**Kick-off: radio-controlled toy humanoid robot**

The toy range needs a radio-controlled humanoid robot for indoor play by children of six and over. It should travel, appear to walk, gesture, talk, light its eyes and forearms, and launch foam discs. Plan for 60,000 a year. The 2.4 GHz handset is a separate project.

**Size.** 350 mm tall, within 5 mm, and at most 1 kg.

**Movement.** On hard, dry floors it must travel at 0.1 m/s or more, turn on the spot, and step visibly, with its feet at least 30 mm apart fore and aft. It must not tip on a 10° slope, facing any way, with its arms in any position. Each arm must rise from hanging to horizontal within 2 s. The child poses head and forearms by hand, and they stay put.

**Discs.** It takes our refill discs: foam, 36 mm across, 5 mm thick, 14 mm hole, 0.3 g. It holds at least four and launches one every 2 s or faster. Each disc leaves with less than 0.08 J.

**Senses.** It reacts to a hand 100 mm in front of its belly, also in a sunlit room.

**Power.** Rechargeable 3.7 V supply, 2 W on average in play, for one hour. It recharges within 4 h from our 5 V, 1 A adapter with a 3.5 x 1.35 mm plug.

**Rough handling.** A child will force every joint. It must survive 30 N on a hand or a foot and 1 N·m on the head, at the ends of travel too.

**Safety and service.** EN 71-1 and ASTM F963 apply. The battery may be reached only with a tool, and the fastener must stay with its cover. A repairer must be able to open the body with all leads still plugged in.

Processes and suppliers are open.

The designer's answer:

**What the brief asks of the structure**

I plan on 850 g, so 8.3 N of weight, or 4.2 N per leg. The child's hand is the harder load. 30 N at the knuckles, 115 mm from the shoulder axis, is 3.5 N·m, far more than any motor that fits. Joints must therefore yield to the hand and then meet solid stops.

**Walking without balancing**

1. *Wheels in the feet, no motors in the legs.* A true walker stands on one foot at a time. With the feet 106 mm apart, the weight then acts 53 mm off the foot: 8.3 N x 53 mm = 0.44 N·m to hold, against 0.065 N·m rated for a toy gear motor. Rigid legs on wheels would be simplest, but cannot step. I keep all wheels on the floor and let the legs swing as the feet roll. Both motors together glide, alternate pulses step, opposite directions turn.

2. *One freedom for both legs.* Free hips, knees and ankles would fold. In each leg, one link from pelvis to shin lets the shin swing a little less than half as far as the thigh, and a second from thigh to foot keeps the sole level. A rocker in the pelvis makes the thighs swing in opposition, so the body stays upright between the feet. At the ±15° stops the shins stand at about 6° and 7°, and the feet 2 x 60.5 sin 15° + 69.5 (sin 5.7° + sin 6.9°) = 47 mm apart.

3. *A spring against play.* Moulded pivots need 0.2 to 0.3 mm of clearance, and the body would rock in it. An extension spring before each ankle is stretched 13 mm at 1 N/mm. Its 13 N on a 12 mm lever gives 156 mN·m. Tipping the weight back over the wheels takes about 4.2 N x 30 mm = 126 mN·m, so the pivots stay seated.

**Driving from inside a foot**

4. *Own gearbox.* The 220:1 gear motor that suits the shoulders turns at 14 rpm, which on a 30 mm wheel is only 22 mm/s. I use a flat 130 motor, 4,400 rpm unloaded, with three spur stages of module 0.5: 10:30, 10:30 and 10:40, or 36:1. At 100 rpm the wheel runs at π x 30 x 100/60 = 157 mm/s.

5. *Torque.* A 10° slope asks 8.3 N x sin 10° x 15 mm / 2 = 11 mN·m per foot. The drive is rated at 15 and peaks at 60. At the peak the last mesh carries 60/10 = 6 N, about 22 MPa at the root of the 10-tooth acetal pinion (2.2 mm face, form factor 0.25).

6. *Stance.* The axle lies 30 mm behind the ankle and a 12 mm toe roller 42.8 mm ahead. With the axle only 26 mm behind, the robot would tip backward at 9.3° when both arms are fully back, 0.7° short of the brief. The roller does not steer, so it scrubs in turns.

**Arms that give way**

7. *Torque and weight kept apart.* A 70 g arm with its centre at most 60 mm out needs 41 mN·m; the gear motor gives 65. The arm hangs on its own 26 mm hollow journal in the torso wall, so the motor shaft carries only torque.

8. *Clutch.* A rigid coupling would pass the child's 3.5 N·m into plastic gears. A sprung crown clutch with eight 45° teeth clicks over instead. The spring reaches 13 N as the teeth ride out; at 6.7 mm radius and friction of 0.2, that is 13 x 6.7 x 1.5 = 130 mN·m. Friction on the keys adds to it, and I aim at 150.

9. *Hand-set joints.* Neck and elbows are hollow journals with a 20 x 1.5 O-ring squeezed into a 1.25 mm gap. Wires pass through the middle. Lugs end the travel at ±30° and ±45°.

**Throwing a 0.3 g disc**

10. *Flywheel, not a sprung plunger.* A plunger weighs several times as much as the disc, and must be brought to launch speed and stopped at every shot. Here a crank with 27 mm stroke feeds the lowest disc slowly to a rubber-tyred flywheel. The gap between tyre and far wall is 34.9 mm, so the 36 mm disc is squeezed by 1.1 mm. The tyre's surface runs at 10.3 m/s at 10,000 rpm; a disc at that full speed would carry 0.016 J.

**Shells that open where the axes lie**

11. *Partings.* Torso and head part in the upright plane that holds neck and shoulder axes, so journals are laid in and trapped. Legs and feet part in upright planes that run fore and aft, so hip, knee and ankle bores run along the mould's pull.

12. *Materials.* Shells are ABS with 1.8 mm walls. Gears, links, rocker and wheels are acetal, which runs well on steel and on ABS. Gear cases are PA6, lenses PC, tyres TPE.

**Power and wiring**

13. *Cell.* 3.7 V x 0.65 Ah = 2.4 Wh, or 1.2 h at 2 W. The board limits each foot motor to 0.45 A and each shoulder to 0.32 A. The flywheel takes at most 1.2 A at 3.7 V, and the feed, at 0.3 A, starts only once the flywheel is at speed. Feet, shoulders and flywheel starting together thus take 2.74 A, and lamps and sensors 0.07 A, within the 3 A of switch and plug. The speaker's peaks of 3.7/8 = 0.46 A would exceed that, so it must be silent during such a start. If the flywheel jams while a disc is fed, it is 3.11 A until the flywheel's own fuse trips, and a full cell's 4.2 V adds about 0.2 A. That is over the limit, so the controller must hold the shoulders still, which saves 0.64 A, and keep the speaker silent whenever a disc is fed.

14. *Leads.* One pair runs down each leg close to the pivots, and one through each shoulder and elbow. Leads to the main board fold in the belly, so the back comes off 60 mm with everything plugged in. Launcher and lamp leads have connector series of their own, so they cannot be plugged in where they do harm.

15. *Hand sensing.* Two infrared emitters pulse at 38 kHz. The receiver between them hears only light pulsed at about that rate, and black tubes keep the emitters' direct light from it.

**Making**

- 26 shells per robot is 1.56 million a year, so they are injection moulded. The shells need draft, even walls and cored bosses; openings shut off at 3°, which avoids slides.
- Gears, wheels, links, clutch dogs and hubs, lenses and tyres are moulded too.
- Drive axles are cold-headed and knurled; clutch and ankle springs are coiled; three FR4 boards are etched and soldered.
- Bought: motors, cell, speaker, LEDs, receiver, switch, socket, foam pad, shafts, pins, O-rings, 51 tapping screws of 2.6 x 8, and the small screws and washers of motors, clutches and door.

**Assembly and service**

1. Build each foot's gearbox, then press on the wheels.
2. Lay links, spring and motor lead into open thigh and shin; close them, then close the foot round the gearbox.
3. Join the legs with hip shaft and rocker; close the pelvis round them.
4. Close the arms; build clutches and launcher on the bench.
5. Lay sensors, launcher, arms and legs into the torso front, plug in the leads, and screw on the back.
6. Close the head round the neck, then fit cell and door.

**Check against the brief**

- Height: met, 349 mm.
- Mass: 850 g planned. Piece estimates run up to about 940 g; to be weighed.
- Speed: met by calculation, 0.16 m/s. The soles clear the floor by only 1.5 mm, so deep carpet is out.
- Step: met, about 47 mm.
- Turning: to be tested, because of the toe rollers.
- 10° slope: missed by estimate in full stride, and too close to call with the feet together. Facing so that it tips backward, with both arms fully back, the weight acts about 158 mm up and 30 mm ahead of the axles, so it tips at arctan (30/158) = 10.8°. Tipping forward is closer still: raising both 70 g arms from there to horizontal moves the weight 140/850 x (60 + 60 sin 15°) = 12.4 mm forward and about 10 mm up. That leaves 42.8 - 12.4 = 30.4 mm to the toe rollers, so it tips at arctan (30.4/168) = 10.3°. In full stride the line through the rollers is skewed by arctan (47/106) = 24°. Facing square to it, the robot has 30.4 x cos 24° = 27.8 mm left and tips at arctan (27.8/168) = 9.4°. Rollers 6 mm further forward, in longer toes, would make that 11.2°; they are not in the model yet. Sideways even the rollers stand 53 mm out, good for 17°. Before release a sample must stand on that slope in all these poses.
- Arms: met, 90° in 1.1 s at 85°/s; range -15° to 110°.
- Head and forearms staying put: to be tested.
- Discs: five held, one a second; energy met, 0.027 J at the motor's unloaded 13,000 rpm and 0.035 J with a full cell's 4.2 V, against 0.08 J. The crank has no index and is only timed, so feeding is to be tested.
- Hand at 100 mm in sunlight: to be tested.
- Run time: met, 1.2 h. Charging: 0.65 Ah at 0.3 A is 2.2 h, about 3 h with the taper; met.
- 1 N·m on the head: to be tested. One lug takes about 65 N, 6 MPa of pressure on its face; the rib that it meets is bent as well.
- 30 N on a hand: to be tested. The shoulder's stop takes about 187 N on 11 mm², 17 MPa. The elbow's two lugs share about 30 x 62/15.4 = 121 N.
- 30 N on a foot: to be tested. The hip's stop takes up to 30 x 96/11.1 = 259 N.
- Battery access: met; one screw, held in the door by a washer.
- Opening with leads plugged in: met, 60 mm, once the head has been opened and taken off the neck.
- Remaining EN 71-1 and ASTM F963 tests: to be done.

There are no encoders, so travel and steps are timed and will drift as the cell runs down.

design.py (build123d, millimetres) builds the pieces and their assembly, and ends with product, the parts list, where each made piece names the folder of its shop programs. Its other words: bodies: what moves as one, the first standing still; joins: how the copies of a body hold; joints: a tree, each at 0 in the pose drawn; stops: copies that meet at the end of a range; loops: pins that close a linkage; couples: gears, screws, belts and cables; rolls: how it runs on the floor; springs: their two ends; cables: drawn only; order: each copy with the way it comes from, and how far; show: about six seconds of the product at work; along: threaded on before the wire is fixed; yearly: how many are made in a year; spec: the ratings, loads, sizes and flows of such a product; drives: what moves each axis. Part 1 of 4:

FILE: design.py
"""Radio-controlled toy humanoid robot with wheeled feet, powered arms and a foam disc launcher."""

import math
from bisect import bisect
from functools import cache
from itertools import accumulate

from build123d import *


# ---------------------------------------------------------------- mouldings and fastenings
WALL, WEB = 1.8, 1.3
DRAFT, SKIN_DRAFT, RIB_DRAFT, PIN_DRAFT, SHUT_DRAFT = 1, 1.5, 0.6, 0.65, 3
CORNER, ROOT = 0.9, 0.5  # radius of an inside corner between walls, and at the root of a rib or a journal
RUN = 0.3  # play of a moulded running fit
PAST = 12  # how far a spigot may reach across a parting
DEEPEST = 64  # higher than any half shell
BOSS_D, PILOT_D, PILOT_DEEP, LONG_PILOT, SPIGOT = 5.5, 2.05, 21, 23.8, 1.2  # boss for a 2.6 x 8 tapping screw
TUBE_D, WELL_D, CLEAR_D, SEAT = 8.4, 5.7, 3.1, 3  # sunk seat of that screw
SWIVEL_D, SWIVEL_BORE, SWIVEL_L, SWIVEL_FLANGE = 22.2, 16.8, 4.6, 13.8  # journal of neck and elbows
SWIVEL_LUG, LUG_T, LUG_L = 17, 7, 3.7  # its two stop lugs
RING_BORE, RING_CORD, RING_AT = 20, 1.5, 2.6  # O-ring 20 x 1.5, the swivel's friction
BOARD_T = 1.6


# ---------------------------------------------------------------- outlines
# An outline is a list of corners (a, b). A list inside it holds the points of a smooth curve between two corners.


def corners(outline):
    return [p for item in outline for p in (item if isinstance(item, list) else [item])]


def mapped(outline, change):
    return [[change(p) for p in item] if isinstance(item, list) else change(item) for item in outline]


def flipped(outline):
    """The outline's mirror image across a = 0."""
    return mapped(outline, lambda p: (-p[0], p[1]))


def backwards(run):
    return [item[::-1] if isinstance(item, list) else item for item in run[::-1]]


def symmetric(half):
    return half + backwards(flipped([p for p in half if isinstance(p, list) or p[0]]))


def rect(a0, a1, b0, b1):
    return [(a0, b0), (a1, b0), (a1, b1), (a0, b1)]


# ---------------------------------------------------------------- skeleton
SPINE_Y = -8  # parting of torso and head; neck and shoulder axes lie in it
NECK_Z, SHOULDER_Z = 282, 243
THIGH, SHIN, ANKLE_Z = 60.5, 69.5, 37
THIGH_X, SHIN_X, FOOT_X = 42, 49, 53  # partings of the left leg
ELBOW, ELBOW_SPLAY = (91, -27), 35  # from the middle of the shoulder axis; the upper arm points outward
CUFF, FOREARM_TUCK = (85.5, -90), 21  # the forearm points inward
ARM_POSE = {"left": 94, "right": 55}  # forward from hanging
ELBOW_POSE = {"left": 3, "right": -8}  # forward about the slanted axis
HIP_POSE = {"left": 11, "right": -11}  # forward from plumb
ARM_RANGE, HIP_SWING, NECK_SWING, ELBOW_SWING = (-15, 110), 15, 30, 45

# ---------------------------------------------------------------- head
HEAD = ((NECK_Z, -26, 26, 29, 19, 3), (289, -31, 31, 31.5, 23, 3.4), (300, -32, 32, 33, 26, 3.5), (312, -32, 32, 34, 27, 3),
        (322, -29.5, 29.5, 31, 25, 2.6), (331, -24, 24, 24, 20, 2.3), (338, -15, 15, 14, 12, 2.1), (340.5, -8, 8, 7, 6.5, 2))
RIDGE_HALF, RIDGE_TOP = 16, 344.5  # the white ridge under the crest
RIDGE_CURVE = [(322, 36.5), [(330, 32.5), (339.5, 19)], (RIDGE_TOP, -0.6)]  # height, and distance before the parting
CREST_HALF, CREST_TAIL = 10.5, 10
CREST_CURVE = [(321.5, 39), (331, 38.5), (338.5, 31), (346.5, 16), (349, -2), (348.4, -CREST_TAIL)]
CREST_STEPS = ((336.5, 0.5), (328.5, 1))  # peak and rise of the two chevrons on its front
NOSTRIL, NOSTRIL_H, JAW_POCKET = [(4.6, 289.5), (4.6, 283.4), (7.2, 283.4), (5.6, 289.5)], 37, [(24.8, 286), (28, 286.5), (30, 289), (30, 293), (24.8, 293)]
VISOR = symmetric([(0, 296), (22, 296.6), (29, 301.5), (27.6, 316), (16, 319), (14.5, 315), (0, 315)])
JAW_LIP, JAW_LAND = rect(27.2, 33, 286.6, 292.8), 19  # the pocket's outer lip ends in a land at that height
VISOR_LAND = [(299.8, 25), (301.8, 20.4), (306, 20.9), (311.5, 21), (316.2, 20), (316.8, 25)]  # so do the sides of the visor's window
VISOR_BACK, VISOR_END, VISOR_FLANGE = -3.1, 17, rect(-17, 17, 294.2, 317)
CHIN = [(7, 295.5, 30), (6.5, 295.3, 34.3), (4, 291, 37.4), (4, 283, 40.3), (8, 279.2, 39), (10.7, 281.5, 36.5), (12.5, 283.5, 26), (8.3, 279, 26)]
EYES = [(-14, 308), (14, 308)]
EYE_BOARD_H, EYE_BOARD = 18, symmetric([(0, 286.8), (11, 286.8), (15.5, 297), (19, 301), (19, 314), (0, 314)])
EYE_SCREWS, VISOR_POSTS = [(-8, 290.7), (8, 290.7)], [(-6, 300), (6, 300)]
HEAD_SCREWS = [(-21.5, 292.5), (21.5, 292.5), (0, 330)]
EAR_Z, EAR_AHEAD, EAR_X, EAR_D, EAR_PAD_D, EAR_T, EAR_SUNK = 311.5, 7, 34, 24, 27.5, 4.4, 1.3
EAR_STEM, EAR_KEY = (7, 3.6), 2  # section of the cap's stem, and how far its flange stands out
SPEAKER_D, SPEAKER_Z, SPEAKER_H = 28, 308, 20
HOOK_T, HOOK_DROP, HOOK_TOE = 2, 2.05, 3.5  # the lug that holds crest and strips under the back shell
TAB, TAB_HEAD, TAB_TRAVEL = (5, 2.2), (6, 4.4, 1.2), 6.5  # the tab at their front ends, its staked head, and how far they slide back onto it

# ---------------------------------------------------------------- torso
TORSO = ((178, -36, 36, 25, 32, 4), (190, -45, 45, 32, 38, 4), (207, -54.5, 54.5, 40.5, 45, 4.2), (222, -61.5, 61.5, 46, 51, 4.3),
         (238, -63.5, 63.5, 48.5, 54, 4.3), (254, -62.5, 62.5, 45, 50, 4), (266, -58, 58, 39.5, 43, 3.6), (274, -50, 50, 33, 34, 3.2),
         (278.5, -38, 38, 25, 25, 2.8))
SHOULDER_X, SOCKET_R, COLLAR_R = 65, 31, 21
STRAP_CURVE = [(257, 44.6), [(266, 39), (273, 31), (280, 14.5)], (283, -0.6)]  # height, and distance before the parting
STRAP_X, STRAP_FALL, STRIP_HALF, STRIP_T, STRIP_TAIL = 43, 0.5, 6.5, 1.6, 9  # the strap falls outward
STRIP_TAB, CREST_TAB = (259.8, 40.3, -0.63), (324.3, 33.5, -0.41)  # height of a tab, and place and slope of the wall's inside there
CHEST = [(-46, 239), [(-31, 251), (0, 260), (31, 251)], (46, 239), (35, 230), (33.5, 209), (26, 206.5), (21.5, 207), (18, 220.5),
         (-18, 220.5), (-21.5, 207), (-26, 206.5), (-33.5, 209), (-35, 230)]
YOKE = [(-49, 241), [(-31, 257.5), (0, 267), (31, 257.5)], (49, 241), (32, 225), (30, 205), (-30, 205), (-32, 225)]
BIB = [(-33, 266.5), [(0, 269.5)], (33, 266.5), (33, 250), (-33, 250)]
FLANK = [(36.5, 231.5), (54, 242.5), (60.5, 235), (54.5, 214), (43.5, 196), (34, 183), (31.5, 183), (34.5, 208)]
FLANK_CORES = (([(38.4, 230.4), (53.6, 240), (58.5, 234.5), (52.8, 214.7), (42, 197), (35.4, 198), (36.3, 208)], 1),
               ([(36.2, 206.8), (42, 205.5), (48, 207.5), (41.6, 197.3), (34.6, 189)], 2.4))  # behind the vent and below it, with the rise of each
VENT = [(41, 230), (53.5, 238.3), (57.5, 233.5), (51.5, 213), (41.5, 207.5)]
VENT_BARS, VENT_PITCH = 4, 3.3
SLOT = rect(-22.5, 22.5, 230, 238)
BELLY_HALF, BELLY_Z, BELLY_H, BELLY_LEAN = 24, (183, 203), 35.7, 0.3  # its height is that at the sensors, and it leans forward
TICKS, TICK_PITCH, TICK_Z = 11, 3.8, (179.6, 182.4)  # the row of small ribs under it
SENSORS, SENSOR_HOLE = [(k * 10.5, 190) for k in (-1, 0, 1)], 8.2
SENSOR_BOARD_H, SENSOR_BOARD = 26, rect(-22, 22, 185.4, 196.6)
SENSOR_SCREWS, SHROUD_T = [(-18.8, 190), (18.8, 190)], 1.4
WAIST_RODS, ROD_X, ROD_D = (190.5, 196.5, 202.5), (22.5, 35), 3.8
TORSO_SCREWS = [(k * x, z) for x, z in ((30.8, 186.4), (48.2, 214), (46, 267)) for k in (-1, 1)]
PACK, PACK_H = symmetric([(0, 180.5), (22, 180.5), (39, 199), (39, 230), (0, 230)]), 53  # the hump that holds cell and board
BAY, BAY_H, DOOR_SCREW = (24.5, 187, 220.5), 42.8, (0, 225)  # half width, bottom and top of the cell's bay
DOOR_TABS, DOOR_LIP, RETAINER = (-12, 12), 1.4, (2.1, 5.5, 0.8)  # bore, diameter and thickness of the washer that keeps the screw in the door
CELL, CELL_AT, CELL_PLUG = (41, 25, 8), (-3.4, 207.7), (20.3, 203)  # high-rate lithium polymer cell 802540
CELL_PAD = (36, 21, 3)  # foam on the door: it holds the cell and lets it swell
MAIN_BOARD_H, MAIN_BOARD = 34, symmetric([(0, 185), (19, 185), (35, 200), (35, 219), (0, 219)])
MAIN_SCREWS, MAIN_RESTS = [(-31, 202.5), (31, 202.5)], [(-9, 189.5), (9, 189.5), (0, 216.5)]
SWITCH_AT, JACK_AT, SWITCH_TRAVEL = (30.5, 212.5), (-30.5, 212.5), 2.5
SWITCH_BODY, SWITCH_LEVER, SWITCH_PITCH, SWITCH_HOLE = (6.7, 12.7, 6.4), 3, 4.7, 1.5

# ---------------------------------------------------------------- pelvis
SKIRT = ((159, -54.4, 54.4, 25.5, 27, 6), (168, -54.4, 54.4, 25.5, 27, 6), (174.5, -53.2, 53.2, 24.5, 25.5, 5.5), (177.8, -50.5, 50.5, 23, 23, 5))
SKIRT_MOUTH = tuple((z, *SKIRT[0][1:]) for z in (154, 160, 166))
CROTCH = ((134.5, -23, 23, 15, 15, 6), (146, -24, 24, 21.5, 21, 6), (160, -24.3, 24.3, 26, 27, 6), (172, -24.3, 24.3, 26.5, 27.5, 6))
WAIST_HALF, WAIST_REACH, WAIST_LIP, WAIST_TOP = 18, {1: 22, -1: 15}, 4.5, 182.4  # the spigot that the torso holds, to the front and to the back, and its two lips
WAIST_NIP, WAIST_SEATS = 0.04, (25, 33)  # the torso's floor wedges under those lips, and draws the pelvis up against two seats
SCOOP, SCOOP_H = [(-15, 178), (-15, 176.6), [(0, 173.2)], (15, 176.6), (15, 178)], 33.2  # in the apron's top edge
PELVIS_SCREWS = [(-13, 152.5), (13, 152.5)]
HIP_SHAFT, LINK_SHAFT_L = (4, 95), 47  # one shaft carries both thighs; each thigh's link has a short one of its own
HIP_RIB_X, HIP_PAD, INNER_RIB_X = 22.2, 1.8, (3, 5)  # the ribs that hold them
ROCKER_DROP, ROCKER_ARM, ROCKER_BALL, ROCKER_NECK, ROCKER_HUB, ROCKER_PIVOT, ROCKER_T = 20, 28.5, 10, 8.4, 22, 8, 3.8

# ---------------------------------------------------------------- arms
SHOULDER = ((66.4, -35.5, 25, 27, 33, 2), (72, -36, 25.5, 27, 33.5, 2), (84, -32.5, 22.5, 24, 30, 2), (94, -24.5, 14.5, 17.5, 22, 2),
            (99, -16, 5, 10, 11.5, 2), (100.5, -11.5, 0.5, 5.5, 6, 2))
PAULDRON = [(-45, 65.7), (35, 65.7), (35, 92), (19, 89.5), [(9, 83.5), (-2, 83.5), (-11, 89)], (-16, 106), (-45, 106)]  # down the arm, and outward
PAULDRON_RISE, UPPER_ARM_R = 1.9, 17
JOURNAL_R, JOURNAL_L, JOURNAL_FLANGE, ARM_STOP_R = 13, 6.3, 15.5, 21
FOREARM = [(0, -0.4), (21, 0.6), (23, 2), [(25.4, 7), (28.4, 18), (29.4, 31), (26.8, 45), (19.8, 56)], (9, 62), (0, 62.5)]  # radius, and distance behind the cuff
ELBOW_BULB = [(0, -0.4), (17.5, 0.7), (19, 2), [(21.3, 9), (20.5, 19), (14.5, 28)], (6, 32), (0, 32.5)]
KNUCKLE_GUARD = [(0, 5), (4, 5.2), [(8, 8.5), (9.6, 14), (9.4, 22)], (6, 36), (0, 36.5)]  # the four drops behind the cuff
GUARD_AT = (9.5, 19.8)
DOME_AT, DOME_HALF, DOME_BACK, DOME_POSTS, DOME_POST_A = 33, (18, 20.5), -3.1, (24, 42), 13.4
LAMP_A = 8  # the forearm LED's flange
FOREARM_SCREWS = [(-14, 22), (19.5, 9), (2, 43)]
CUFF_BEAD, FIST_FINS, FIN_L = (23.2, 2.4, 1.7), (-9.5, -3.5, 3.5, 9.5), 9  # radius, place and section of the bead
FIST_BASE, FIST_CORNER, FIST_TAB, FIST_SUNK = (16.5, 17.5), 6, 2, 3.9

# ---------------------------------------------------------------- shoulder drive
GEARBOX_X, GEARBOX_T, GEARBOX_W, GEARBOX_ENDS = 24.5, 18.8, 22.5, (-26.3, 11.3)  # TT gear motor, hanging from its shaft
CAN_D, CAN_FLATS, CAN_END = 20.2, 15.1, -50
OUTPUT_D, OUTPUT_FLATS, OUTPUT_L, OUTPUT_GEAR = 5.4, 3.7, 9, 17
CLUTCH_X, CLUTCH_D, CLUTCH_T, CLUTCH_TEETH, CLUTCH_LIFT = 45, 17, 1.8, 8, 0.8
SLEEVE_D, SLEEVE_L, HUB_D, HUB_L, HUB_KEY = 7.6, 10.8, 14.4, 17, (2.4, 10.7)
SPRING_D, SPRING_WIRE, SPRING_COILS, SPRING_FREE = 9.9, 0.9, 2.5, 10
SPRING_L = SLEEVE_L - 2 * CLUTCH_T

# ---------------------------------------------------------------- legs
THIGH_LINK_TOP, THIGH_LINK_END = (9, -6.5), (15, -8)  # pins, from the hip and from the knee
SHIN_LINK_TOP, SHIN_LINK_END = (-12, 8), (14, -2.5)  # pins, from the knee and from the ankle
THIGH_LINK_X, SHIN_LINK_X, LINK_W, LINK_T, LINK_WEB, LINK_EYE = 43, 49, (5.1, 6.6), 5, 2, 7
LINK_PIN_D, LINK_PIN_L, PIN_BOSS_D, ANKLE_PIN = 3, 16, 5.8, (4, 40)
KNEE_POST_D, KNEE_PLAY = 7.4, 0.22  # the knee turns on the shin's screw tube and on this post
# A spring before each ankle keeps both links taut and every pivot seated. Its 0.16 N m is more than it takes to tip the robot onto its heels, so the legs' play never opens.
SHIN_HOOK, FOOT_HOOK = (-12, -44), (-12, -6)  # the pins that it is hooked on, from the knee and from the ankle
TENSION_D, TENSION_WIRE, TENSION_COILS, TENSION_FREE = 6, 0.7, 16, 15.5  # 1 N/mm, about 13 N; its lengths are those between the two pins
SEATED = 0.1  # eyes and bores lie this far off their pins, so that the leg stands true once they bear
THIGH_ROWS = ((-36.5, -23, 21.5, 20.5, 15.5, 4.2), (-22, -21.5, 20.5, 16, 16.5, 4), (-11, -17, 18.5, 9.6, 16.6, 3.6),
              (-4, -13.5, 17.3, 8.2, 16.6, 4.4), (2, -10.5, 14, 7.8, 16.6, 5), (5, -9, 9, 7.6, 16.4, 5))
THIGH_END_ROWS = ((-57.5, -18, 17, 19.5, 6.6, 5), (-50, -19.3, 19.6, 19.8, 7.2, 5), (-42, -20.5, 20, 19.6, 12.5, 4.6), (-32, -20.5, 19.6, 17, 14.3, 4.2))
THIGH_PLATE_ROWS = ((-45.5, -20, 21, 21.5, 10, 4.2), *THIGH_ROWS[:3])
THIGH_PLATE = [(-1, -15), (13, -15), (14.5, -42.5), (-6, -42.5), (-4.5, -25)]
KNEE_X, TONGUE_R, KNEE_DISC = (34.5, 62.5), 8.5, (21, 22.5)  # flanks of the thigh's tongue; diameter and height of the shin's discs
THIGH_SCREWS, THIGH_FORK = [(-7, -13), (0, -29.5)], (38, 52)  # one screw from outside, one from between the legs
SHIN_ROWS = ((-65.5, -18, 19, 22.5, 14.5, 2.6), (-61.5, -21.4, 23, 25.5, 18, 2.6), (-55, -24.5, 25.5, 28, 21.5, 2.7), (-44, -26, 27, 28.5, 24, 2.8),
             (-28, -26, 27, 27, 24.5, 2.9), (-12, -24.5, 24.5, 23.5, 22.5, 3), (-3, -23, 22.5, 21, 20.5, 3.2), (0, -21.5, 21, 19.5, 19.5, 3.2))
CALF = [(-5, -15), (-18, -24), (-22, -26.5), (-22, -42.5), (-15, -47), (-4, -51.5), (15, -49), (17, -15)]
CALF_DENT, CALF_RISE = [(-10, -25), (-20, -28.5), (-20, -40.5), (-10.5, -42.5)], 2.4
SHIN_SCREWS = [(0, 0), (-16.5, -35), (16, -33)]
GUARD_HALF, GUARD_Z, GUARD_Y = 7.5, (-13.5, 4.5), -28

# ---------------------------------------------------------------- feet
FOOT = ((1.5, -48.5, 54, 32.5, 32.5, 2.6), (5.5, -51.5, 58, 35.5, 35.5, 2.6), (21, -47, 57, 33.5, 33.5, 2.6), (32, -38, 52, 29.2, 29.2, 2.6),
        (40, -29.5, 43.5, 27.2, 27.2, 2.7), (44.5, -26, 35, 25.8, 25.8, 2.8))
FOOT_MOUTH = tuple((z, -24, 25.2, 23, 23, 2.7) for z in (38, 43, 49))
WELT, WELT_RISE = [(-60, 3.8), (65, 3.8), (65, 20), (22, 19), (4, 16), (-34, 16), (-45, 22), (-60, 27)], 1.9
INSTEP = symmetric([(0, 22), (17.6, 22.3), (24, 44), (0, 44.2)])
TOE_CAP = [(-60, 43.7), (-35, 13.7), (-60, 13.7)]  # it rises toward the toe, and so arches the instep's lower edge
WELT_GROOVE = rect(-24, 20, 10, 11.2)
INSTEP_BACK, INSTEP_END, INSTEP_POSTS, INSTEP_REST = -3.6, -8, [(-11, 30), (11, 30)], -19
BADGE_AT, BADGE_D = (0, 26), 30
HEEL_SCREW = (42.5, 34)
HEEL_LAND, TOE_LAND = 13.5, 17.8  # the lip of each screw's well ends in a land at that height
PEG_D, PEG_ROOT = 4, 5.2  # the pegs that carry the gear case, each webbed to the sole

# ---------------------------------------------------------------- foot drive
MODULE, PINION, GEAR, LAST_GEAR, SHIFT, MESH_PLAY = 0.5, 10, 30, 40, 0.2, 0.1
WHEEL_D, WHEEL_W, WHEEL_X, TYRE_T, IDLER_D, IDLER_W, AXLE = 30, 7, 14.1, 2, 12, 10, (3, 44)
PRESS = 0.03  # interference on the bare shaft; knurls stand 0.08 proud and bite deeper, but are drawn plain
TYRE_STRETCH, TYRE_RIDGE = 1.035, 0.3  # a tyre is drawn as moulded; its rim is larger, and has a ridge that keeps it on
AXLE_CHAMFER, AXLE_KNURLS = 0.3, ((-21, -15), (5, 10.5), (15, 21))
DRIVE_AT, IDLER_AT = (30, WHEEL_D / 2), (-42.8, IDLER_D / 2)  # so far behind the ankle, the axle keeps the robot from tipping backward on a 10 degree slope
SECOND_AT = (DRIVE_AT[0] - MODULE * (PINION + LAST_GEAR) / 2 - MESH_PLAY, DRIVE_AT[1])
FIRST_AT = (SECOND_AT[0] - MODULE * (PINION + GEAR) / 2 - MESH_PLAY, DRIVE_AT[1])
MOTOR_AT = (FIRST_AT[0] - MODULE * (PINION + GEAR) / 2 - MESH_PLAY, DRIVE_AT[1])
CASE_X, CASE_ROOM, CASE_WALL, MOUNT_PLAY = -7, 5.1, 1.6, 0.35
GEAR_W, PINION_W, GEAR_STEP, GEAR_PIN = 2.2, 3.4, 3, (2, 14)
GEAR_PIN_X, GEAR_X = CASE_X + 1, CASE_X + CASE_ROOM - 0.6  # middle of the pins, and outer face of the first gear
CASE_MOUNTS, CASE_SCREWS = [(-21, 18), (48.5, 10.5)], [(-15.8, 10.5), (45.5, 20)]
CASE = [(-25.5, 14), (-20, 4.6), (20, 4.6), (25, 2.6), (35, 2.6), (40, 4.6), (53, 6.4), (53, 14), (51, 22.5), (47, 25.8),
        (35, 27.4), (25, 27.4), (16, 25.2), (-7, 25.2), (-23.5, 22), (-25.5, 19)]
MOTOR_D, MOTOR_FLATS, MOTOR_L, MOTOR_BOSS, MOTOR_HOLES, MOTOR_SHAFT = 20.4, 15.4, 25.1, (6.15, 1.6), 12.4, (2, 9)  # flat 130 motor

# ---------------------------------------------------------------- launcher
DISC_D, DISC_HOLE, DISC_T, DISCS = 36, 14, 5, 5
TRACK_Z, TRACK_H, TRACK_HALF, TRACK_Y, TRACK_WALL = 231, 5.6, 18.4, (-52.5, 42), 1.6
TRACK_CORNER = TRACK_WALL / 2  # radius of the launcher's inside corners; the pusher's lower edges are broken by as much
MAGAZINE_Y, MAGAZINE_TOP, CHUTE_H = -1, 256.3, 6.5
FINGER_WAY, HOOD_L = (16, 13), 6  # over the chute, so that a finger pushes each disc right into the magazine
LEDGES = (-12, 12)  # ribs that carry the track
CRANK_R, CRANK_D, CRANK_PIN, CRANK_WELL, CRANK_SUNK = 13.5, 32.6, 3, 9, 0.3
PUSHER_L, PUSHER_H, PUSHER_NOSE, PUSHER_BACK = 22, 4.2, 5, 2  # it draws back 2 past the discs, so that the next one drops
PUSHER_TIP = MAGAZINE_Y + DISC_D / 2 + PUSHER_BACK - 2 * CRANK_R  # fully forward: the disc is squeezed between tyre and far wall
CRANK_AT = (0, PUSHER_TIP + PUSHER_NOSE + CRANK_R)
FLYWHEEL_AT, FLYWHEEL_W, FLYWHEEL_WELL = (26.3, -30.5), 4.4, 2.6
FLYWHEEL_D, FLYWHEEL_RIM = 19, 15.9  # the tyre as moulded, and the rim that stretches it by 6%, to 19.7, so that it stays on at full speed
LID_SCREWS, LAUNCHER_SCREWS, LAUNCHER_H, LAUNCHER_LUG = [(-22.2, -33), (-22.2, 32), (22.2, 32)], [(-27, 243), (27, 243)], 36, 2.4
FEED_HOLES, FEED_SHAFT = 9, (3, 2.5, 10)  # N20 gear motor

# ---------------------------------------------------------------- lamps and sockets
LED_D, LED_L, LED_PITCH = 5, 8.6, 2.54  # 5 mm LED
MAIN_SOCKETS = {"head": (-20.8, 215.8), "right lamp": (-10, 215.8), "left lamp": (10, 215.8), "feed": (17.2, 215.8), "flywheel": (24.4, 215.8),
                "right shoulder": (-21, 196), "left shoulder": (21, 196), "right foot": (-15.6, 189.2), "left foot": (15.6, 189.2), "sensors": (0, 189.2)}
# All sockets are keyed. Launcher motors and lamps have series of their own, so that their leads fit no other socket; the rest are JST PH.
SERIES = {"flywheel": "JST EH", "feed": "JST ZH", "left lamp": "Molex PicoBlade", "right lamp": "Molex PicoBlade"}
PLUGS = {"JST PH": (2, 8), "JST EH": (2.5, 8.1), "JST ZH": (1.5, 5.6), "Molex PicoBlade": (1.25, 4.7)}  # pitch, and height when mated
SENSOR_PINS, HEAD_PINS = ["+3V0", "GND", "ECHO", "IR_RIGHT", "IR_LEFT"], ["speaker +", "speaker low", "VM", "lights low"]  # the same order at both ends of each lead
EYE_SOCKET, SPEAKER_SOCKET, SENSOR_SOCKET, (PLUG_PITCH, PLUG_H) = (0, 305), (10, 299), (0, 191), PLUGS["JST PH"]
CELL_PLUG_H, CELL_PITCH = 9.8, 2.5  # JST XH, 3 A
RECEIVER = (5, 4, 2, 3.4)  # body and lens of the 38 kHz infrared receiver
WIRE_D, CELL_WIRE_D, WIRE_BEND = 0.9, 1.3, 3
LAMP_CLIP, SERVICE = (47, -27, 224), 60  # the slotted rib that holds each lamp's lead; how far the back can come off with all leads plugged in


# ---------------------------------------------------------------- drawing aids
def oval(a, b, half_a, half_b):
    return [[(a + half_a * math.sin(k * math.pi / 8), b + half_b * math.cos(k * math.pi / 8)) for k in range(16)]]


def bow(r, start, end, at=(0, 0)):
    """Part of an outline: an arc between two angles."""
    points = [polar(r, start + (end - start) * k / 6, at) for k in range(7)]
    return [points[0], points[1:-1], points[-1]]


def polar(r, degrees, at=(0, 0)):
    return at[0] + r * math.cos(math.radians(degrees)), at[1] + r * math.sin(math.radians(degrees))


def turned(point, degrees):
    return polar(math.hypot(*point), math.degrees(math.atan2(point[1], point[0])) + degrees)


def slope(degrees):
    return math.tan(math.radians(degrees))


def inset(outline, by):
    """The outline with every side moved inward by that much."""
    ring = corners(outline)
    hand = math.copysign(1, sum(p[0] * q[1] - q[0] * p[1] for p, q in zip(ring, ring[1:] + ring[:1])))
    moved = {}
    for before, p, after in zip(ring[-1:] + ring, ring, ring[1:] + ring[:1]):
        u, v = (Vector(a[1] - b[1], b[0] - a[0]).normalized() for a, b in ((before, p), (p, after)))
        shift = (u + v) * (hand * by / (1 + u.dot(v)))
        moved[p] = p[0] + shift.X, p[1] + shift.Y
    return mapped(outline, moved.get)


def drawn(outline, place):
    """The outline as a closed wire, each point where place puts it."""
    points, edges = mapped(outline + outline[:1], lambda p: place(*p)), []
    if len(outline) == 1:
        return Wire([Edge.make_spline(points[0], periodic=True)])
    for k, item in enumerate(points[1:], 1):
        if isinstance(item, list):
            edges.append(Edge.make_spline([points[k - 1], *item, points[k + 1]]))
        elif not isinstance(points[k - 1], list):
            edges.append(Edge.make_line(points[k - 1], item))
    return Wire(edges)


def section_of(profile, place):
    """The profile as a face. A corner that has a third number is rounded by that radius."""
    face = Face(drawn(mapped(profile, lambda p: p[:2]), place))
    for a, b, radius in (p for p in corners(profile) if len(p) > 2):
        face = face.fillet_2d(radius, face.vertices().sort_by_distance(place(a, b))[:1])
    return face


# ---------------------------------------------------------------- sculpted bodies
# A row is (b, a0, a1, height on the plus side, height on the minus side, fullness): 2 is an ellipse, 6 nearly square.


def smoothed(rows, count=160):
    """Close rows on curves that pass through the given ones and never overshoot them."""
    steps = [math.hypot(q[0] - p[0], max(abs(v - u) for u, v in zip(p[1:4], q[1:4]))) for p, q in zip(rows, rows[1:])]
    rates = [[(v - u) / h for u, v in zip(p, q)] for p, q, h in zip(rows, rows[1:], steps)]
    slopes = [rates[0], *([2 * u * v / (u + v) if u * v > 0 else 0 for u, v in zip(p, q)] for p, q in zip(rates, rates[1:])), rates[-1]]
    out = []
    for i in range(count + 1):
        s, k = i * sum(steps) / count, 0
        while k < len(steps) - 1 and s > steps[k]:
            s, k = s - steps[k], k + 1
        t, h = s / steps[k], steps[k]
        out.append([(1 + 2 * t) * (1 - t) ** 2 * u + t * (1 - t) ** 2 * h * du + t * t * (3 - 2 * t) * v + t * t * (t - 1) * h * dv
                    for u, v, du, dv in zip(rows[k], rows[k + 1], slopes[k], slopes[k + 1])])
    return out


def grown(rows, by, count=16):
    """Evenly spaced rows of the surface that lies so far outside the rows' own (inside, if negative)."""
    fine = smoothed(rows)
    levels = [row[0] for row in fine]

    def value(column, b):
        k = min(max(bisect(levels, b), 1), len(fine) - 1)
        t = min(max((b - levels[k - 1]) / (levels[k] - levels[k - 1]), 0), 1)
        return fine[k - 1][column] * (1 - t) + fine[k][column] * t

    def rolled(column, way, b):
        reach = [way * value(column, b + by * math.sin(t / 8)) + by * math.cos(t / 8) for t in range(-12, 13)]
        return way * (max(reach) if by > 0 else min(reach))

    first, last = levels[0] - by, levels[-1] + by
    spots = [first + (b - levels[0]) * (last - first) / (levels[-1] - levels[0]) for b in levels]
    out = [(b, rolled(1, -1, b), rolled(2, 1, b), rolled(3, 1, b), value(4, b)) for b in spots]
    run = [0, *accumulate(math.dist(p[:4], q[:4]) for p, q in zip(out, out[1:]))]
    picks = [(min(bisect(run, s), len(run) - 1), s) for s in (run[-1] * k / count for k in range(count + 1))]
    return [[u + (v - u) * (s - run[k - 1]) / (run[k] - run[k - 1]) for u, v in zip(out[k - 1], out[k])] for k, s in picks]


def arch(a0, a1, high, fullness, lean):
    """Thirteen evenly spaced points (a, h) over half a section, whose flanks lean inward."""
    middle, half = (a0 + a1) / 2, (a1 - a0) / 2
    fine = []
    for k in range(201):
        c, rise = math.cos(k * math.pi / 200), abs(math.sin(k * math.pi / 200)) ** (2 / fullness) * (0 < k < 200)
        fine.append((middle + (half - min(lean * high, half / 2) * rise) * math.copysign(abs(c) ** (2 / fullness), c), high * rise))
    run = [0, *accumulate(math.dist(p, q) for p, q in zip(fine, fine[1:]))]
    picks = [(min(bisect(run, s), 200), s) for s in (run[-1] * k / 12 for k in range(13))]
    return [tuple(u + (v - u) * (s - run[k - 1]) / (run[k] - run[k - 1]) for u, v in zip(fine[k - 1], fine[k])) for k, s in picks], run[-1] / 12


class Side:
    """One side of a parting plane. Places are (a, b) in the plane and the height h above it, toward the mould's cavity."""

    def __init__(self, plane, way=1):
        self.plane, self.way, self.pull = plane, way, plane.z_dir * way

    def at(self, a, b, h=0):
        return self.plane.origin + self.plane.x_dir * a + self.plane.y_dir * b + self.pull * h

    def tilted(self, origin, degrees):
        """The same side, measured from another origin and along turned axes."""
        return Side(Plane(self.at(*origin), self.at(*polar(1, degrees)) - self.at(0, 0), self.plane.z_dir), self.way)

    def loft(self, *levels):
        """Straight faces between outlines, each given as (h, outline)."""
        return Solid.make_loft([drawn(outline, lambda a, b: self.at(a, b, h)) for h, outline in levels], ruled=True)

    def prism(self, outline, h0, h1, draft=DRAFT, true_at=None):
        """An outline drawn up from h0 to h1. It narrows on the way, or widens if the draft is negative."""
        level = h0 if true_at is None else true_at
        return self.loft(*((h, inset(outline, (h - level) * slope(draft))) for h in (h0, h1)))

    def notch(self, outline, high, draft=DRAFT):
        """An opening that runs out into the parting."""
        return self.prism(outline, -1, high, draft, true_at=0)

    def rib(self, outline, h0, h1=DEEPEST):
        """A rib that stands on the shell's inside and ends at h0."""
        return self.prism(outline, h0, h1, -RIB_DRAFT)

    def post(self, at, d, h0, h1, draft=DRAFT):
        """A round of diameter d at h0."""
        base = Plane(self.at(*at, h0), self.plane.x_dir * 0.6 + self.plane.y_dir * 0.8, self.pull)
        return Solid.make_cone(d / 2, d / 2 - (h1 - h0) * slope(draft), h1 - h0, base) if draft else Solid.make_cylinder(d / 2, h1 - h0, base)

    def lathe(self, at, profile):
        """A profile of (radius, h) turned about the pull."""
        return Solid.revolve(section_of(profile, lambda r, h: self.at(*polar(r, 53, at), h)), 360, Axis(self.at(*at), self.pull))

    def journal(self, profile):
        """A profile of (radius, b) turned about the b axis, which lies in the parting."""
        return Solid.revolve(section_of(profile, lambda r, b: self.at(0, b, -r)), 360, Axis(self.at(0, 0), self.plane.y_dir))

    def band(self, profile, stations, draft=3):
        """A profile of (a, h) drawn along b through stations (b, shift in a); its two flanks lean together."""
        leans = [slope(draft), *[0] * (len(stations) - 2), -slope(draft)]
        return Solid.make_loft([section_of(profile, lambda a, h: self.at(a + shift, b + lean * h, h)).outer_wire() for (b, shift), lean in zip(stations, leans)], ruled=True)

    def hull(self, points):
        return ConvexPolyhedron([tuple(self.at(*p)) for p in points], align=Align.NONE, mode=Mode.PRIVATE).solid()

    def rounded(self, solid, radius=CORNER):
        """The solid with all its edges rounded but those of its foot, which looks toward the parting."""
        foot = solid.faces().sort_by(Axis(self.at(0, 0), self.pull))[0]
        return solid.fillet(radius, solid.edges() - foot.edges())

    def softened(self, prism, radius=ROOT):
        """The prism with its edges along the pull rounded."""
        return prism.fillet(radius, prism.edges().filter_by(lambda edge: abs((edge % 0.5).dot(self.pull)) > 0.9))

    def coved(self, room):
        """The room in a shell, rounded where its wall meets the flat end at its least b."""
        end = room.faces().sort_by(Axis(self.at(0, 0), self.plane.y_dir))[0]
        return room.fillet(CORNER, end.edges().sort_by(SortBy.LENGTH)[-1:])

    def shut_off(self, core, b0=-400, b1=400, half=400):
        """The part of a core that stands out through an opening, cut off at a slant, on which the cavity shuts."""
        return core & self.prism(rect(-half, half, b0, b1), -40, 40, SHUT_DRAFT, true_at=0)

    def beyond(self):
        """All that lies on the other side of the parting."""
        return self.prism(rect(-500, 500, -500, 500), -100, 0, 0)

    def footing(self):
        """Stock for the spigots and bosses that reach across the parting."""
        return self.prism(rect(-400, 400, -400, 400), -PAST, -0.3, 0)

    def arches(self, rows, by, sunk):
        rows = grown([(r[0], r[1], r[2], r[3 if self.way > 0 else 4], r[5]) for r in rows], by)
        for b, a0, a1, high, fullness in rows:
            shear = slope(SKIN_DRAFT) * bool(sunk) * (1 - 2 * (b - rows[0][0]) / (rows[-1][0] - rows[0][0]))
            lean = slope(SKIN_DRAFT * max(1, fullness - 4))  # square sections need more draft
            points, step = arch(a0, a1, high + sunk, fullness, lean)
            ways = [(self.at(-lean, up * shear, up) - self.at(0, 0)) * step for up in (1, -1)]
            yield Edge.make_spline([self.at(a, b + shear * (h - sunk), h - sunk) for a, h in points], ways, parameters=list(range(13)), scale=False)

    @cache
    def body(self, rows, by=0):
        """This side's half of the smooth solid through the rows, grown by so much."""
        sunk = 0.6 - by / 20
        return Solid.make_loft([Wire([edge, Edge.make_line(edge @ 1, edge @ 0)]) for edge in self.arches(rows, by, sunk)])

    def whole(self, rows, by=0):
        """Both halves of that solid as one."""
        other = Side(self.plane, -self.way)
        return Solid.make_loft([Wire(pair) for pair in zip(self.arches(rows, by, 0), other.arches(rows, by, 0))])

    def panel(self, rows, outline, rise, true_at, draft=3):
        """A patch of the body's surface, raised by so much."""
        return self.body(rows, rise) & self.prism(outline, -2, DEEPEST, draft, true_at)

    def backing(self, rows, outline, rise, true_at, draft=3):
        """The room behind such a patch, which keeps the wall even."""
        return self.panel(rows, inset(outline, WALL), rise - WALL, true_at, draft)

    def dent(self, rows, outline, floor, true_at, draft=2):
        """What is taken away to sink a patch down to a surface that lies so far outside the body's."""
        return self.prism(outline, max(true_at - 16, -2), true_at + 16, -draft, true_at) - self.body(rows, floor)

    def facing(self, at, degrees):
        """A side that stands across this one at that place and is pulled along the parting; its b is this side's h."""
        pull = self.at(*polar(1, degrees)) - self.at(0, 0)
        return Side(Plane(self.at(*at), self.pull.cross(pull), pull))

    def seat(self, at, h):
        """Where a screw or pin stands, with its head toward the cavity."""
        return Location(Plane(self.at(*at, h), self.plane.x_dir, self.pull))

    def depth(self, solid, at):
        """How high the solid stands over that place."""
        return max((point - self.at(*at)).dot(self.pull) for point, _ in solid.find_intersection_points(Axis(self.at(*at), self.pull)))


def sides(plane):
    return Side(plane, 1), Side(plane, -1)


def across(x):
    """A parting with a to the back, b upward and its plus side to the robot's left."""
    return Plane((x, 0, 0), (0, 1, 0), (1, 0, 0))


def frontal(y):
    """A parting with a to the robot's left, b upward and its plus side to the front."""
    return Plane((0, y, 0), (1, 0, 0), (0, -1, 0))


def level(z):
    return Plane.XY.offset(z)


# ---------------------------------------------------------------- features that the shells share
# A shell is its skin, less its hollow (all that the mould's core fills), less its openings (which the cavity forms).


def bosses(side, places, h0=-SPIGOT):
    return [side.post(at, BOSS_D, h0, DEEPEST, -RIB_DRAFT) for at in places]


def pilots(side, room, places, h0=-SPIGOT, deep=PILOT_DEEP):
    """Holes for tapping screws, cored down to the wall, each with a lead-in."""
    r, ends = PILOT_D / 2 + 0.04, [min(side.depth(room, at) - 0.9, h0 + deep) for at in places]
    return [side.lathe(at, [(0, h0 - 0.5), (r + 0.7, h0 - 0.5), (r, h0 + 0.4), (r - (end - h0) * slope(PIN_DRAFT), end), (0, end)]) for at, end in zip(places, ends)]


def tubes(side, places):
    return [side.post(at, TUBE_D, 0.1, DEEPEST, -RIB_DRAFT) for at in places]


def sockets(side, places):
    """The other half's bosses locate in these."""
    return [side.post(at, BOSS_D + 0.5, -0.5, SPIGOT, 6) for at in places]


def wells(side, places):
    r, flare = WELL_D / 2, DEEPEST * slope(RIB_DRAFT)
    return [side.lathe(at, [(0, 0.5), (CLEAR_D / 2, 0.5), (CLEAR_D / 2, SEAT), (r, SEAT), (r + flare, DEEPEST), (0, DEEPEST)]) for at in places]


def screw_pillars(side, places, takes_heads):
    return tubes(side, places) if takes_heads else bosses(side, places)


def screw_holes(side, room, places, takes_heads):
    return sockets(side, places) if takes_heads else pilots(side, room, places)


def tie(side, at, degrees, wide, h0=0.15, long=9):
    """A web that joins a boss fully to the wall beside it."""
    return side.tilted(at, degrees).rib(rect(0, long, -wide / 2, wide / 2), h0)


def link_face(side, link_x, wide=LINK_T):
    """How far from the parting a boss ends that guides a leg link, or a spring's hook."""
    return side.way * (link_x - side.plane.origin.X) + (wide + RUN) / 2


def pin_boss(side, at, h0):
    return side.post(at, PIN_BOSS_D, h0, DEEPEST, -RIB_DRAFT)


def pin_hole(side, room, at, h0, wide=LINK_T):
    """Takes one end of a link pin, and is cored on to the wall."""
    r, floor, end = LINK_PIN_D / 2 + 0.01, h0 + (LINK_PIN_L - wide) / 2, side.depth(room, at) - 0.9
    core = [(1.22, floor), (1.22 - (end - floor) * slope(PIN_DRAFT), end), (0, end)] if end > floor + 2 else [(0, floor)]
    return side.lathe(at, [(0, h0 - 0.5), (r + 0.7, h0 - 0.5), (r + 0.1, h0 + 0.4), (r, floor), *core])


def waisted_bore(side, at, d, waist, end):
    """A long bearing, cored from both ends: the core's pin and the cavity's pin, which meet where it is narrowest."""
    return side.post(at, d + 2 * (waist + 1) * slope(0.55), -1, waist + 0.01, 0.55), side.post(at, d, waist, end, -0.55)


def swivel_stem(side):
    """The hollow journal of neck and elbow, along b from 0, with the groove of its friction ring, its flange and its stop lugs."""
    r, root, g = SWIVEL_D / 2, RING_BORE / 2, RING_AT
    stem = side.journal([(0, -2), (r, -2), (r, g - 1.05), (root, g - 0.95), (root, g + 0.95), (r, g + 1.05), (r, SWIVEL_L),
                         (SWIVEL_FLANGE, SWIVEL_L + 0.1), (SWIVEL_FLANGE, SWIVEL_L + 1.9), (r, SWIVEL_L + 2), (r, SWIVEL_L + LUG_L + 0.1), (0, SWIVEL_L + LUG_L + 0.4)])
    return stem + [side.prism(lug, -0.6, LUG_T / 2) for lug in both_sides(rect(root - 0.6, SWIVEL_LUG, SWIVEL_L + 0.3, SWIVEL_L + LUG_L))]


def swivel_bore(side):
    return side.journal([(0, -5), (SWIVEL_BORE / 2, -5), (SWIVEL_BORE / 2, SWIVEL_L + LUG_L + 0.3), (0, SWIVEL_L + LUG_L + 3)])


def stop_rib(side, face, b0, b1):
    """A rib that stands on the shell's inside and ends in a slanted face between two points (a, h)."""
    (a0, h0), (a1, h1), flare = *sorted(face), DEEPEST * slope(RIB_DRAFT)
    foot = [(a, b, DEEPEST) for a, b in rect(a0 - flare, a1 + flare, b0 - flare, b1 + flare)]
    return side.hull([(a, b, h) for a, h in ((a0, h0), (a1, h1)) for b in (b0, b1)] + foot)


def swivel_stops(side, swing):
    """The two ribs on which the lugs land flat after that swing."""
    face = [turned((r, LUG_T / 2 + 0.02), swing) for r in (SWIVEL_FLANGE - 0.1, SWIVEL_LUG + 0.3)]
    return [stop_rib(side, ends, SWIVEL_L - 1, SWIVEL_L + LUG_L) for ends in both_sides(face)]


def swivel_seat(side):
    return side.shut_off(side.journal(rect(0, (SWIVEL_D + RUN) / 2, -2, SWIVEL_L + 0.5)), -1)


def mirrored(part):
    with BuildPart() as other:
        add(part.mirror(Plane.YZ))
    return other.part


# ---------------------------------------------------------------- partings and poses
FRONT, BACK = sides(frontal(SPINE_Y))  # torso and head
PELVIS_FRONT, PELVIS_BACK = sides(frontal(0))
ARM_FRONT, ARM_BACK = sides(frontal(0))  # the left arm, hanging from the origin
THIGH_OUT, THIGH_IN = sides(across(THIGH_X))  # the left leg's links, each from its upper axis
SHIN_OUT, SHIN_IN = sides(across(SHIN_X))
FOOT_OUT, FOOT_IN = sides(across(0))  # a foot, from the floor under its ankle
HAND = {"left": 1, "right": -1}


def swung(point, forward):
    """A point (y, z) of a leg link once that has swung forward."""
    return Vector(*turned(point, -forward))


def swing_to(pivot, pin, anchor, length):
    """How far a link swings forward about its pivot until its pin lies at a rod's length from the anchor."""
    reach, arm = anchor - pivot, math.hypot(*pin)
    spread = math.degrees(math.acos((reach.length ** 2 + arm ** 2 - length ** 2) / (2 * reach.length * arm)))
    offset = math.degrees(math.atan2(pin[1], pin[0]) - math.atan2(reach.Y, reach.X))
    return min(((offset + way * spread + 180) % 360 - 180 for way in (1, -1)), key=abs)


THIGH_LINK = math.dist(THIGH_LINK_TOP, (THIGH_LINK_END[0], THIGH_LINK_END[1] - THIGH))


def stride(hip):
    """Knee, the shin's swing, ankle and the shin link's upper pin, from the hip axis."""
    knee = swung((0, -THIGH), hip)
    shin = swing_to(knee, THIGH_LINK_END, Vector(*THIGH_LINK_TOP), THIGH_LINK)
    return knee, shin, knee + swung((0, -SHIN), shin), knee + swung(SHIN_LINK_TOP, hip)


LEG = {hand: stride(hip) for hand, hip in HIP_POSE.items()}
SHIN_LINK = sum((ankle + Vector(*SHIN_LINK_END) - top).length for _, _, ankle, top in LEG.values()) / 2  # both soles are level in this stride
HIP_Z = ANKLE_Z - LEG["left"][2].Y
THIGH_AT = {hand: Pos(0, 0, HIP_Z) * Rot(X=-hip) for hand, hip in HIP_POSE.items()}
SHIN_AT = {hand: Pos(0, knee.X, HIP_Z + knee.Y) * Rot(X=-shin) for hand, (knee, shin, _, _) in LEG.items()}
FOOT_AT = {hand: Pos(HAND[hand] * FOOT_X, ankle.X, HIP_Z + ankle.Y - ANKLE_Z) for hand, (_, _, ankle, _) in LEG.items()}
ARM_AT = {hand: Pos(0, SPINE_Y, SHOULDER_Z) * Rot(X=-lift) for hand, lift in ARM_POSE.items()}
ELBOW_AT = {hand: Pos(way * ELBOW[0], 0, ELBOW[1]) * Rot(Y=180 - way * ELBOW_SPLAY) for hand, way in HAND.items()}  # z along the elbow's axis
FOREARM_AT = {hand: ARM_AT[hand] * ELBOW_AT[hand] * Rot(Z=-way * ELBOW_POSE[hand]) * ELBOW_AT[hand].inverse() for hand, way in HAND.items()}


def on_shoulder(side):
    """a runs down the arm and b outward along the shoulder axis."""
    return side.tilted((0, 0), -90)


def on_elbow(side):
    """b runs along the elbow axis toward the forearm."""
    return side.tilted(ELBOW, 180 + ELBOW_SPLAY)


def on_cuff(side):
    """a runs outward and b up the forearm."""
    return side.tilted(CUFF, -FOREARM_TUCK)


def on_neck(side):
    """b runs up the neck axis."""
    return side.tilted((0, NECK_Z), 0)


def upright(side):
    """a runs up and b toward the robot's right."""
    return side.tilted((0, 0), 90)


def both_sides(outline):
    return outline, flipped(outline)


# ---------------------------------------------------------------- head
def ridge(side):
    """Profile of the ridge that runs over the head from the brow."""
    if side is FRONT:
        return [(315.1, -0.6), (315.7, 36), *RIDGE_CURVE]
    return [(321, -0.6), (322, 26.5), [(331, 22.5), (339, 16)], (RIDGE_TOP - 0.6, 8), (RIDGE_TOP, -0.6)]


def ear_pad(side, way):
    """The flat boss under an ear cap: a round that is drawn straight back to the parting."""
    r, ahead = EAR_PAD_D / 2, EAR_AHEAD if side is FRONT else 0
    if side is FRONT:
        profile = [(EAR_Z + r + 0.2, -0.6), *bow(r, 2, 178, (EAR_Z, ahead)), (EAR_Z - r - 0.2, -0.6)]
    else:
        profile = [(EAR_Z + r + 0.2, -0.6), [(EAR_Z + 0.8 * r, 5.5), (EAR_Z, r - EAR_AHEAD + 2), (EAR_Z - 0.8 * r, 5.5)], (EAR_Z - r - 0.2, -0.6)]
    return upright(side).band(profile, [(b, 0) for b in sorted((way * 20, way * EAR_X))], 1)


@cache
def head_skin(side):
    with BuildPart() as skin:
        add(side.body(HEAD))
        add(upright(side).band(ridge(side), [(-RIDGE_HALF, 0), (RIDGE_HALF, 0)], 4))
        add([ear_pad(side, way) for way in (1, -1)])
        if side is FRONT:
            add([side.panel(HEAD, cheek, 0.7, 29, 1.5) for cheek in both_sides([(11.5, 283.2), (24, 284), (24, 294.8), (19.5, 294.8), [(15, 290)]])])
            jaws = both_sides([(22.5, 283.4), (31, 285), (35, 290), (35, 295.4), (23.2, 295.4)])
            for jaw, pocket, lip in zip(jaws, both_sides(JAW_POCKET), both_sides(JAW_LIP)):
                sunk = side.prism(pocket, 4, 36, -2, true_at=20) + side.prism(lip, JAW_LAND, 35, -2)
                add(side.panel(HEAD, jaw, 1.5, 24, 1.5) - (sunk - side.body(HEAD, 0.4)))
            add(side.hull([(k * a, b, h) for a, b, h in CHIN for k in (1, -1)]) - [side.prism(nostril, NOSTRIL_H, 45, -3) for nostril in both_sides(NOSTRIL)])
        add(side.footing())
    return skin.part

@cache
def head_hollow(side):
    room, back = side.coved(side.body(HEAD, -WALL)), side is BACK
    with BuildPart() as hollow:
        add([room, side.beyond()])
        if back:
            under_ridge = [(324, -1), (324.5, 22), [(330, 20.9), (337.8, 14.6)], (RIDGE_TOP - WALL - 0.5, 7.3), (RIDGE_TOP - WALL, -1)]
        else:
            under_ridge = [(319.6, -1), (320.2, 34.6), [CREST_TAB[:2], (329, 31), (338, 18.2)], (RIDGE_TOP - WALL, -1)]
        add(side.rounded(upright(side).band(under_ridge, [(WALL - RIDGE_HALF, 0), (RIDGE_HALF - WALL, 0)], 4)))
        neck = on_neck(side)
        add(neck.rib(rect(-15, 15, 0, SWIVEL_L - 0.2), 0), mode=Mode.SUBTRACT)
        add([swivel_seat(neck), neck.shut_off(neck.notch(rect(-16, 16, -9, 1.2), 20.2 if back else 26.5, 0.6), -6, half=13.9)])
        stem = EAR_STEM[1] / 2 + 0.27
        add([side.notch(slot, EAR_STEM[0] / 2 + 0.1, SHUT_DRAFT) for slot in both_sides(rect(26, EAR_X + 1, EAR_Z - stem, EAR_Z + stem))])
        add(side.notch(rect(-4.55, 4.55, RIDGE_TOP - 4, RIDGE_TOP + 2), HOOK_T + 0.3 if back else TAB_TRAVEL + 0.3, SHUT_DRAFT))  # for the crest's hook
        add(screw_pillars(side, HEAD_SCREWS, back), mode=Mode.SUBTRACT)
        add(screw_holes(side, room, HEAD_SCREWS, back))
        if back:
            add(swivel_stops(neck, NECK_SWING), mode=Mode.SUBTRACT)
            r = SPEAKER_D / 2
            add(side.lathe((0, SPEAKER_Z), [(r - 2.3, DEEPEST), (r - 1.8, SPEAKER_H), (r + 0.15, SPEAKER_H), (r + 0.25, SPEAKER_H - 2.5),
                                            (r + 1.3, SPEAKER_H - 2.5), (r + 1.9, DEEPEST)]), mode=Mode.SUBTRACT)
        else:
            add([side.rounded(side.prism(rect(-7.6, 7.6, 280.8, 282.9), 26, 36.2), ROOT), side.rounded(side.prism(rect(-5.2, 5.2, 286.8, 292), 22, 34.8))])  # the chin is cored from behind
            over_ear = [(318.6, -1), (318.9, 16), [(321, 13.5), (322.8, 8)], (323.4, -1)]
            add([side.rounded(upright(side).band(over_ear, [(b, 0) for b in sorted((way * 20, way * (EAR_X - WALL)))], 1)) for way in (1, -1)])
            add(bosses(side, EYE_SCREWS, EYE_BOARD_H), mode=Mode.SUBTRACT)
            add(pilots(side, room, EYE_SCREWS, EYE_BOARD_H))
    return hollow.part


def head_openings(side):
    if side is FRONT:
        lands = [upright(side).band(VISOR_LAND, [(b, 0) for b in sorted((way * 26, way * 32))], -1) for way in (1, -1)]
        return [side.prism(VISOR, 5, 45, -0.6, true_at=20), *lands, tab_slot(0, *CREST_TAB[:2])]
    sound = [(0, SPEAKER_Z), *(polar(4.7, 60 * k, (0, SPEAKER_Z)) for k in range(6)), *(polar(9.2, 30 * k + 15, (0, SPEAKER_Z)) for k in range(12))]
    return wells(side, HEAD_SCREWS) + [side.post(at, 2.2, SPEAKER_H, 35, -DRAFT) for at in sound]


def make_head_front():
    with BuildPart() as shell:
        add(head_skin(FRONT))
        add(head_hollow(FRONT), mode=Mode.SUBTRACT)
        add(head_openings(FRONT), mode=Mode.SUBTRACT)
    return shell.part


def make_head_back():
    with BuildPart() as shell:
        add(head_skin(BACK))
        add(head_hollow(BACK), mode=Mode.SUBTRACT)
        add(head_openings(BACK), mode=Mode.SUBTRACT)
    return shell.part


@cache
def visor_skin():
    with BuildPart() as skin:
        add(FRONT.body(HEAD, -0.4) & FRONT.prism(inset(VISOR, 0.3), 5, 45, 0.6, true_at=28))
        add(FRONT.body(HEAD, -WALL - 0.12) & FRONT.prism(VISOR_FLANGE, 6, 45, DRAFT, true_at=28))
    return skin.part


@cache
def visor_hollow():
    with BuildPart() as hollow:
        add([FRONT.shut_off(FRONT.body(HEAD, VISOR_BACK), 289), Side(FRONT.plane.offset(VISOR_END)).beyond()])
        add([FRONT.post(at, 2.6, EYE_BOARD_H, 40, -RIB_DRAFT) for at in VISOR_POSTS], mode=Mode.SUBTRACT)  # they bear on the eye board
    return hollow.part


def make_visor():
    with BuildPart() as visor:
        add(visor_skin())
        add(visor_hollow(), mode=Mode.SUBTRACT)
    return visor.part


def hook(top):
    """Profile of the lug that reaches through the back shell and under its wall, from the parting backward."""
    return [(top, -HOOK_T - 0.1), (top - HOOK_DROP, -HOOK_T - 0.1), (top - HOOK_DROP - 0.1, -HOOK_T - HOOK_TOE), (top - HOOK_DROP - 1.6, -HOOK_T - HOOK_TOE),
            (top - HOOK_DROP - 1.6, -0.1), (top, -0.1)]


def trim_tab(z, inside, lean, staked):
    """Profiles and half widths of the tab that passes the front shell: as moulded, or with its end melted into a head."""
    wide, high, thick = TAB_HEAD
    slanted = lambda half, h0, h1: [(z + k * half, inside + lean * k * half + h) for k, h in ((-1, h0), (1, h0), (1, h1), (-1, h1))]
    if staked:
        return [(slanted(TAB[1] / 2, -0.5, 3.4), TAB[0] / 2), (slanted(high / 2, -0.2 - thick, -0.2), wide / 2)]
    return [(slanted(TAB[1] / 2, -0.2 - wide * high * thick / (TAB[0] * TAB[1]), 3.4), TAB[0] / 2)]


def tab_slot(x, z, inside, fall=0):
    slot = [(x + a, z + b - fall * a) for a, b in inset(rect(-TAB[0] / 2, TAB[0] / 2, -TAB[1] / 2, TAB[1] / 2), -0.12)]
    return FRONT.prism(slot, inside - 3, inside + 8, -DRAFT, true_at=inside)


def make_crest():
    return crest_with_tab(staked=True)


def crest_with_tab(staked):
    seat = [(RIDGE_TOP - 0.25, -CREST_TAIL), *backwards(mapped(RIDGE_CURVE, lambda p: (p[0] + 0.1, p[1] + 0.08)))]
    profile = seat + CREST_CURVE
    with BuildPart() as crest:
        for side in sides(across(0)):
            outline = mapped(profile, lambda p: (SPINE_Y - p[1], p[0]))
            flank = mapped(seat + [(z - 0.5 * (h < 38), h - 0.6 * (h > 20)) for z, h in CREST_CURVE], lambda p: (SPINE_Y - p[1], p[0]))
            half = side.loft((0, outline), (CREST_HALF * 0.6, inset(flank, 0.06)), (CREST_HALF, inset(flank, 0.75)))
            add(half)
            for peak, rise in CREST_STEPS:
                wide = CREST_HALF - 1.5 * rise
                add(Pos(Y=-rise) * half & FRONT.prism(symmetric([(0, 321.6 + rise), (wide, 322.4 + rise), (wide, peak - 3.5), (0, peak)]), 30, 45, 0))
            add(side.prism(mapped(hook(RIDGE_TOP), lambda p: (SPINE_Y - p[1], p[0] + 0.6 * (p[0] == RIDGE_TOP))), 0, 4, 0.5))
            add([side.prism(mapped(outline, lambda p: (SPINE_Y - p[1], p[0])), 0, reach, 0.6) for outline, reach in trim_tab(*CREST_TAB, staked)])
    return crest.part


def make_ear_cap():
    """Along x from its seat; the stem lies in the head's parting, behind the cap's middle."""
    r, depth = EAR_D / 2, EAR_X - 29.7
    with BuildPart() as cap:
        with BuildSketch():
            Polygon((0, 0), (0.45, r), (EAR_T - 1.2, r - 0.2), (EAR_T, r - 1.3), (EAR_T, r - 2.6), (EAR_T - EAR_SUNK, r - 3.8), (EAR_T - EAR_SUNK, 0), align=None)
        revolve(axis=Axis.X)
        half = EAR_STEM[0] / 2
        key = [(0.5, -half), (-depth, -half), (-depth, -half - EAR_KEY), (-depth - 2.2, -half - EAR_KEY),
               (-depth - 2.2, half + EAR_KEY), (-depth, half + EAR_KEY), (-depth, half), (0.5, half)]
        add([side.prism(mapped(key, lambda p: (p[0], p[1] + EAR_AHEAD)), 0, EAR_STEM[1] / 2) for side in sides(level(0))])
    return cap.part


# ---------------------------------------------------------------- torso
def strap(side, way, inner=False):
    """The raised band over one shoulder, or the room under it."""
    top = STRAP_CURVE[-1][0]
    if side is FRONT:
        profile = [(250.5, -0.6), (252, 44.2), *STRAP_CURVE]
    else:
        profile = [(255, -0.6), (256, 46), [(270, 40), (279.5, 30)], (top - 0.4, 21), (top, -0.6)]
    stations = [(29, -7), (35, STRAP_FALL * (STRAP_X - 35)), (55.5, STRAP_FALL * (STRAP_X - 55.5))]
    if inner:
        foot, corner, *wall, crown = [(z, -1 if h < 2 else h) for z, h in corners(inset(profile, WALL + 0.2))]
        profile = [foot, (*corner, CORNER), wall[0], wall[1:], crown] if side is FRONT else [foot, corner, [*wall, (top - 2.3, 14), (top - 2.1, 5)], crown]
        stations = [(31.5, -5), (36, STRAP_FALL * (STRAP_X - 36)), (55.5 - WALL, STRAP_FALL * (STRAP_X - 55.5 + WALL))]
    band = upright(side).band(profile, sorted((-way * x, lift) for x, lift in stations), 1.5)
    return band.fillet(CORNER, band.edges().sort_by(SortBy.LENGTH)[-3:].sort_by(lambda edge: way * edge.center().X)[1:]) if inner else band
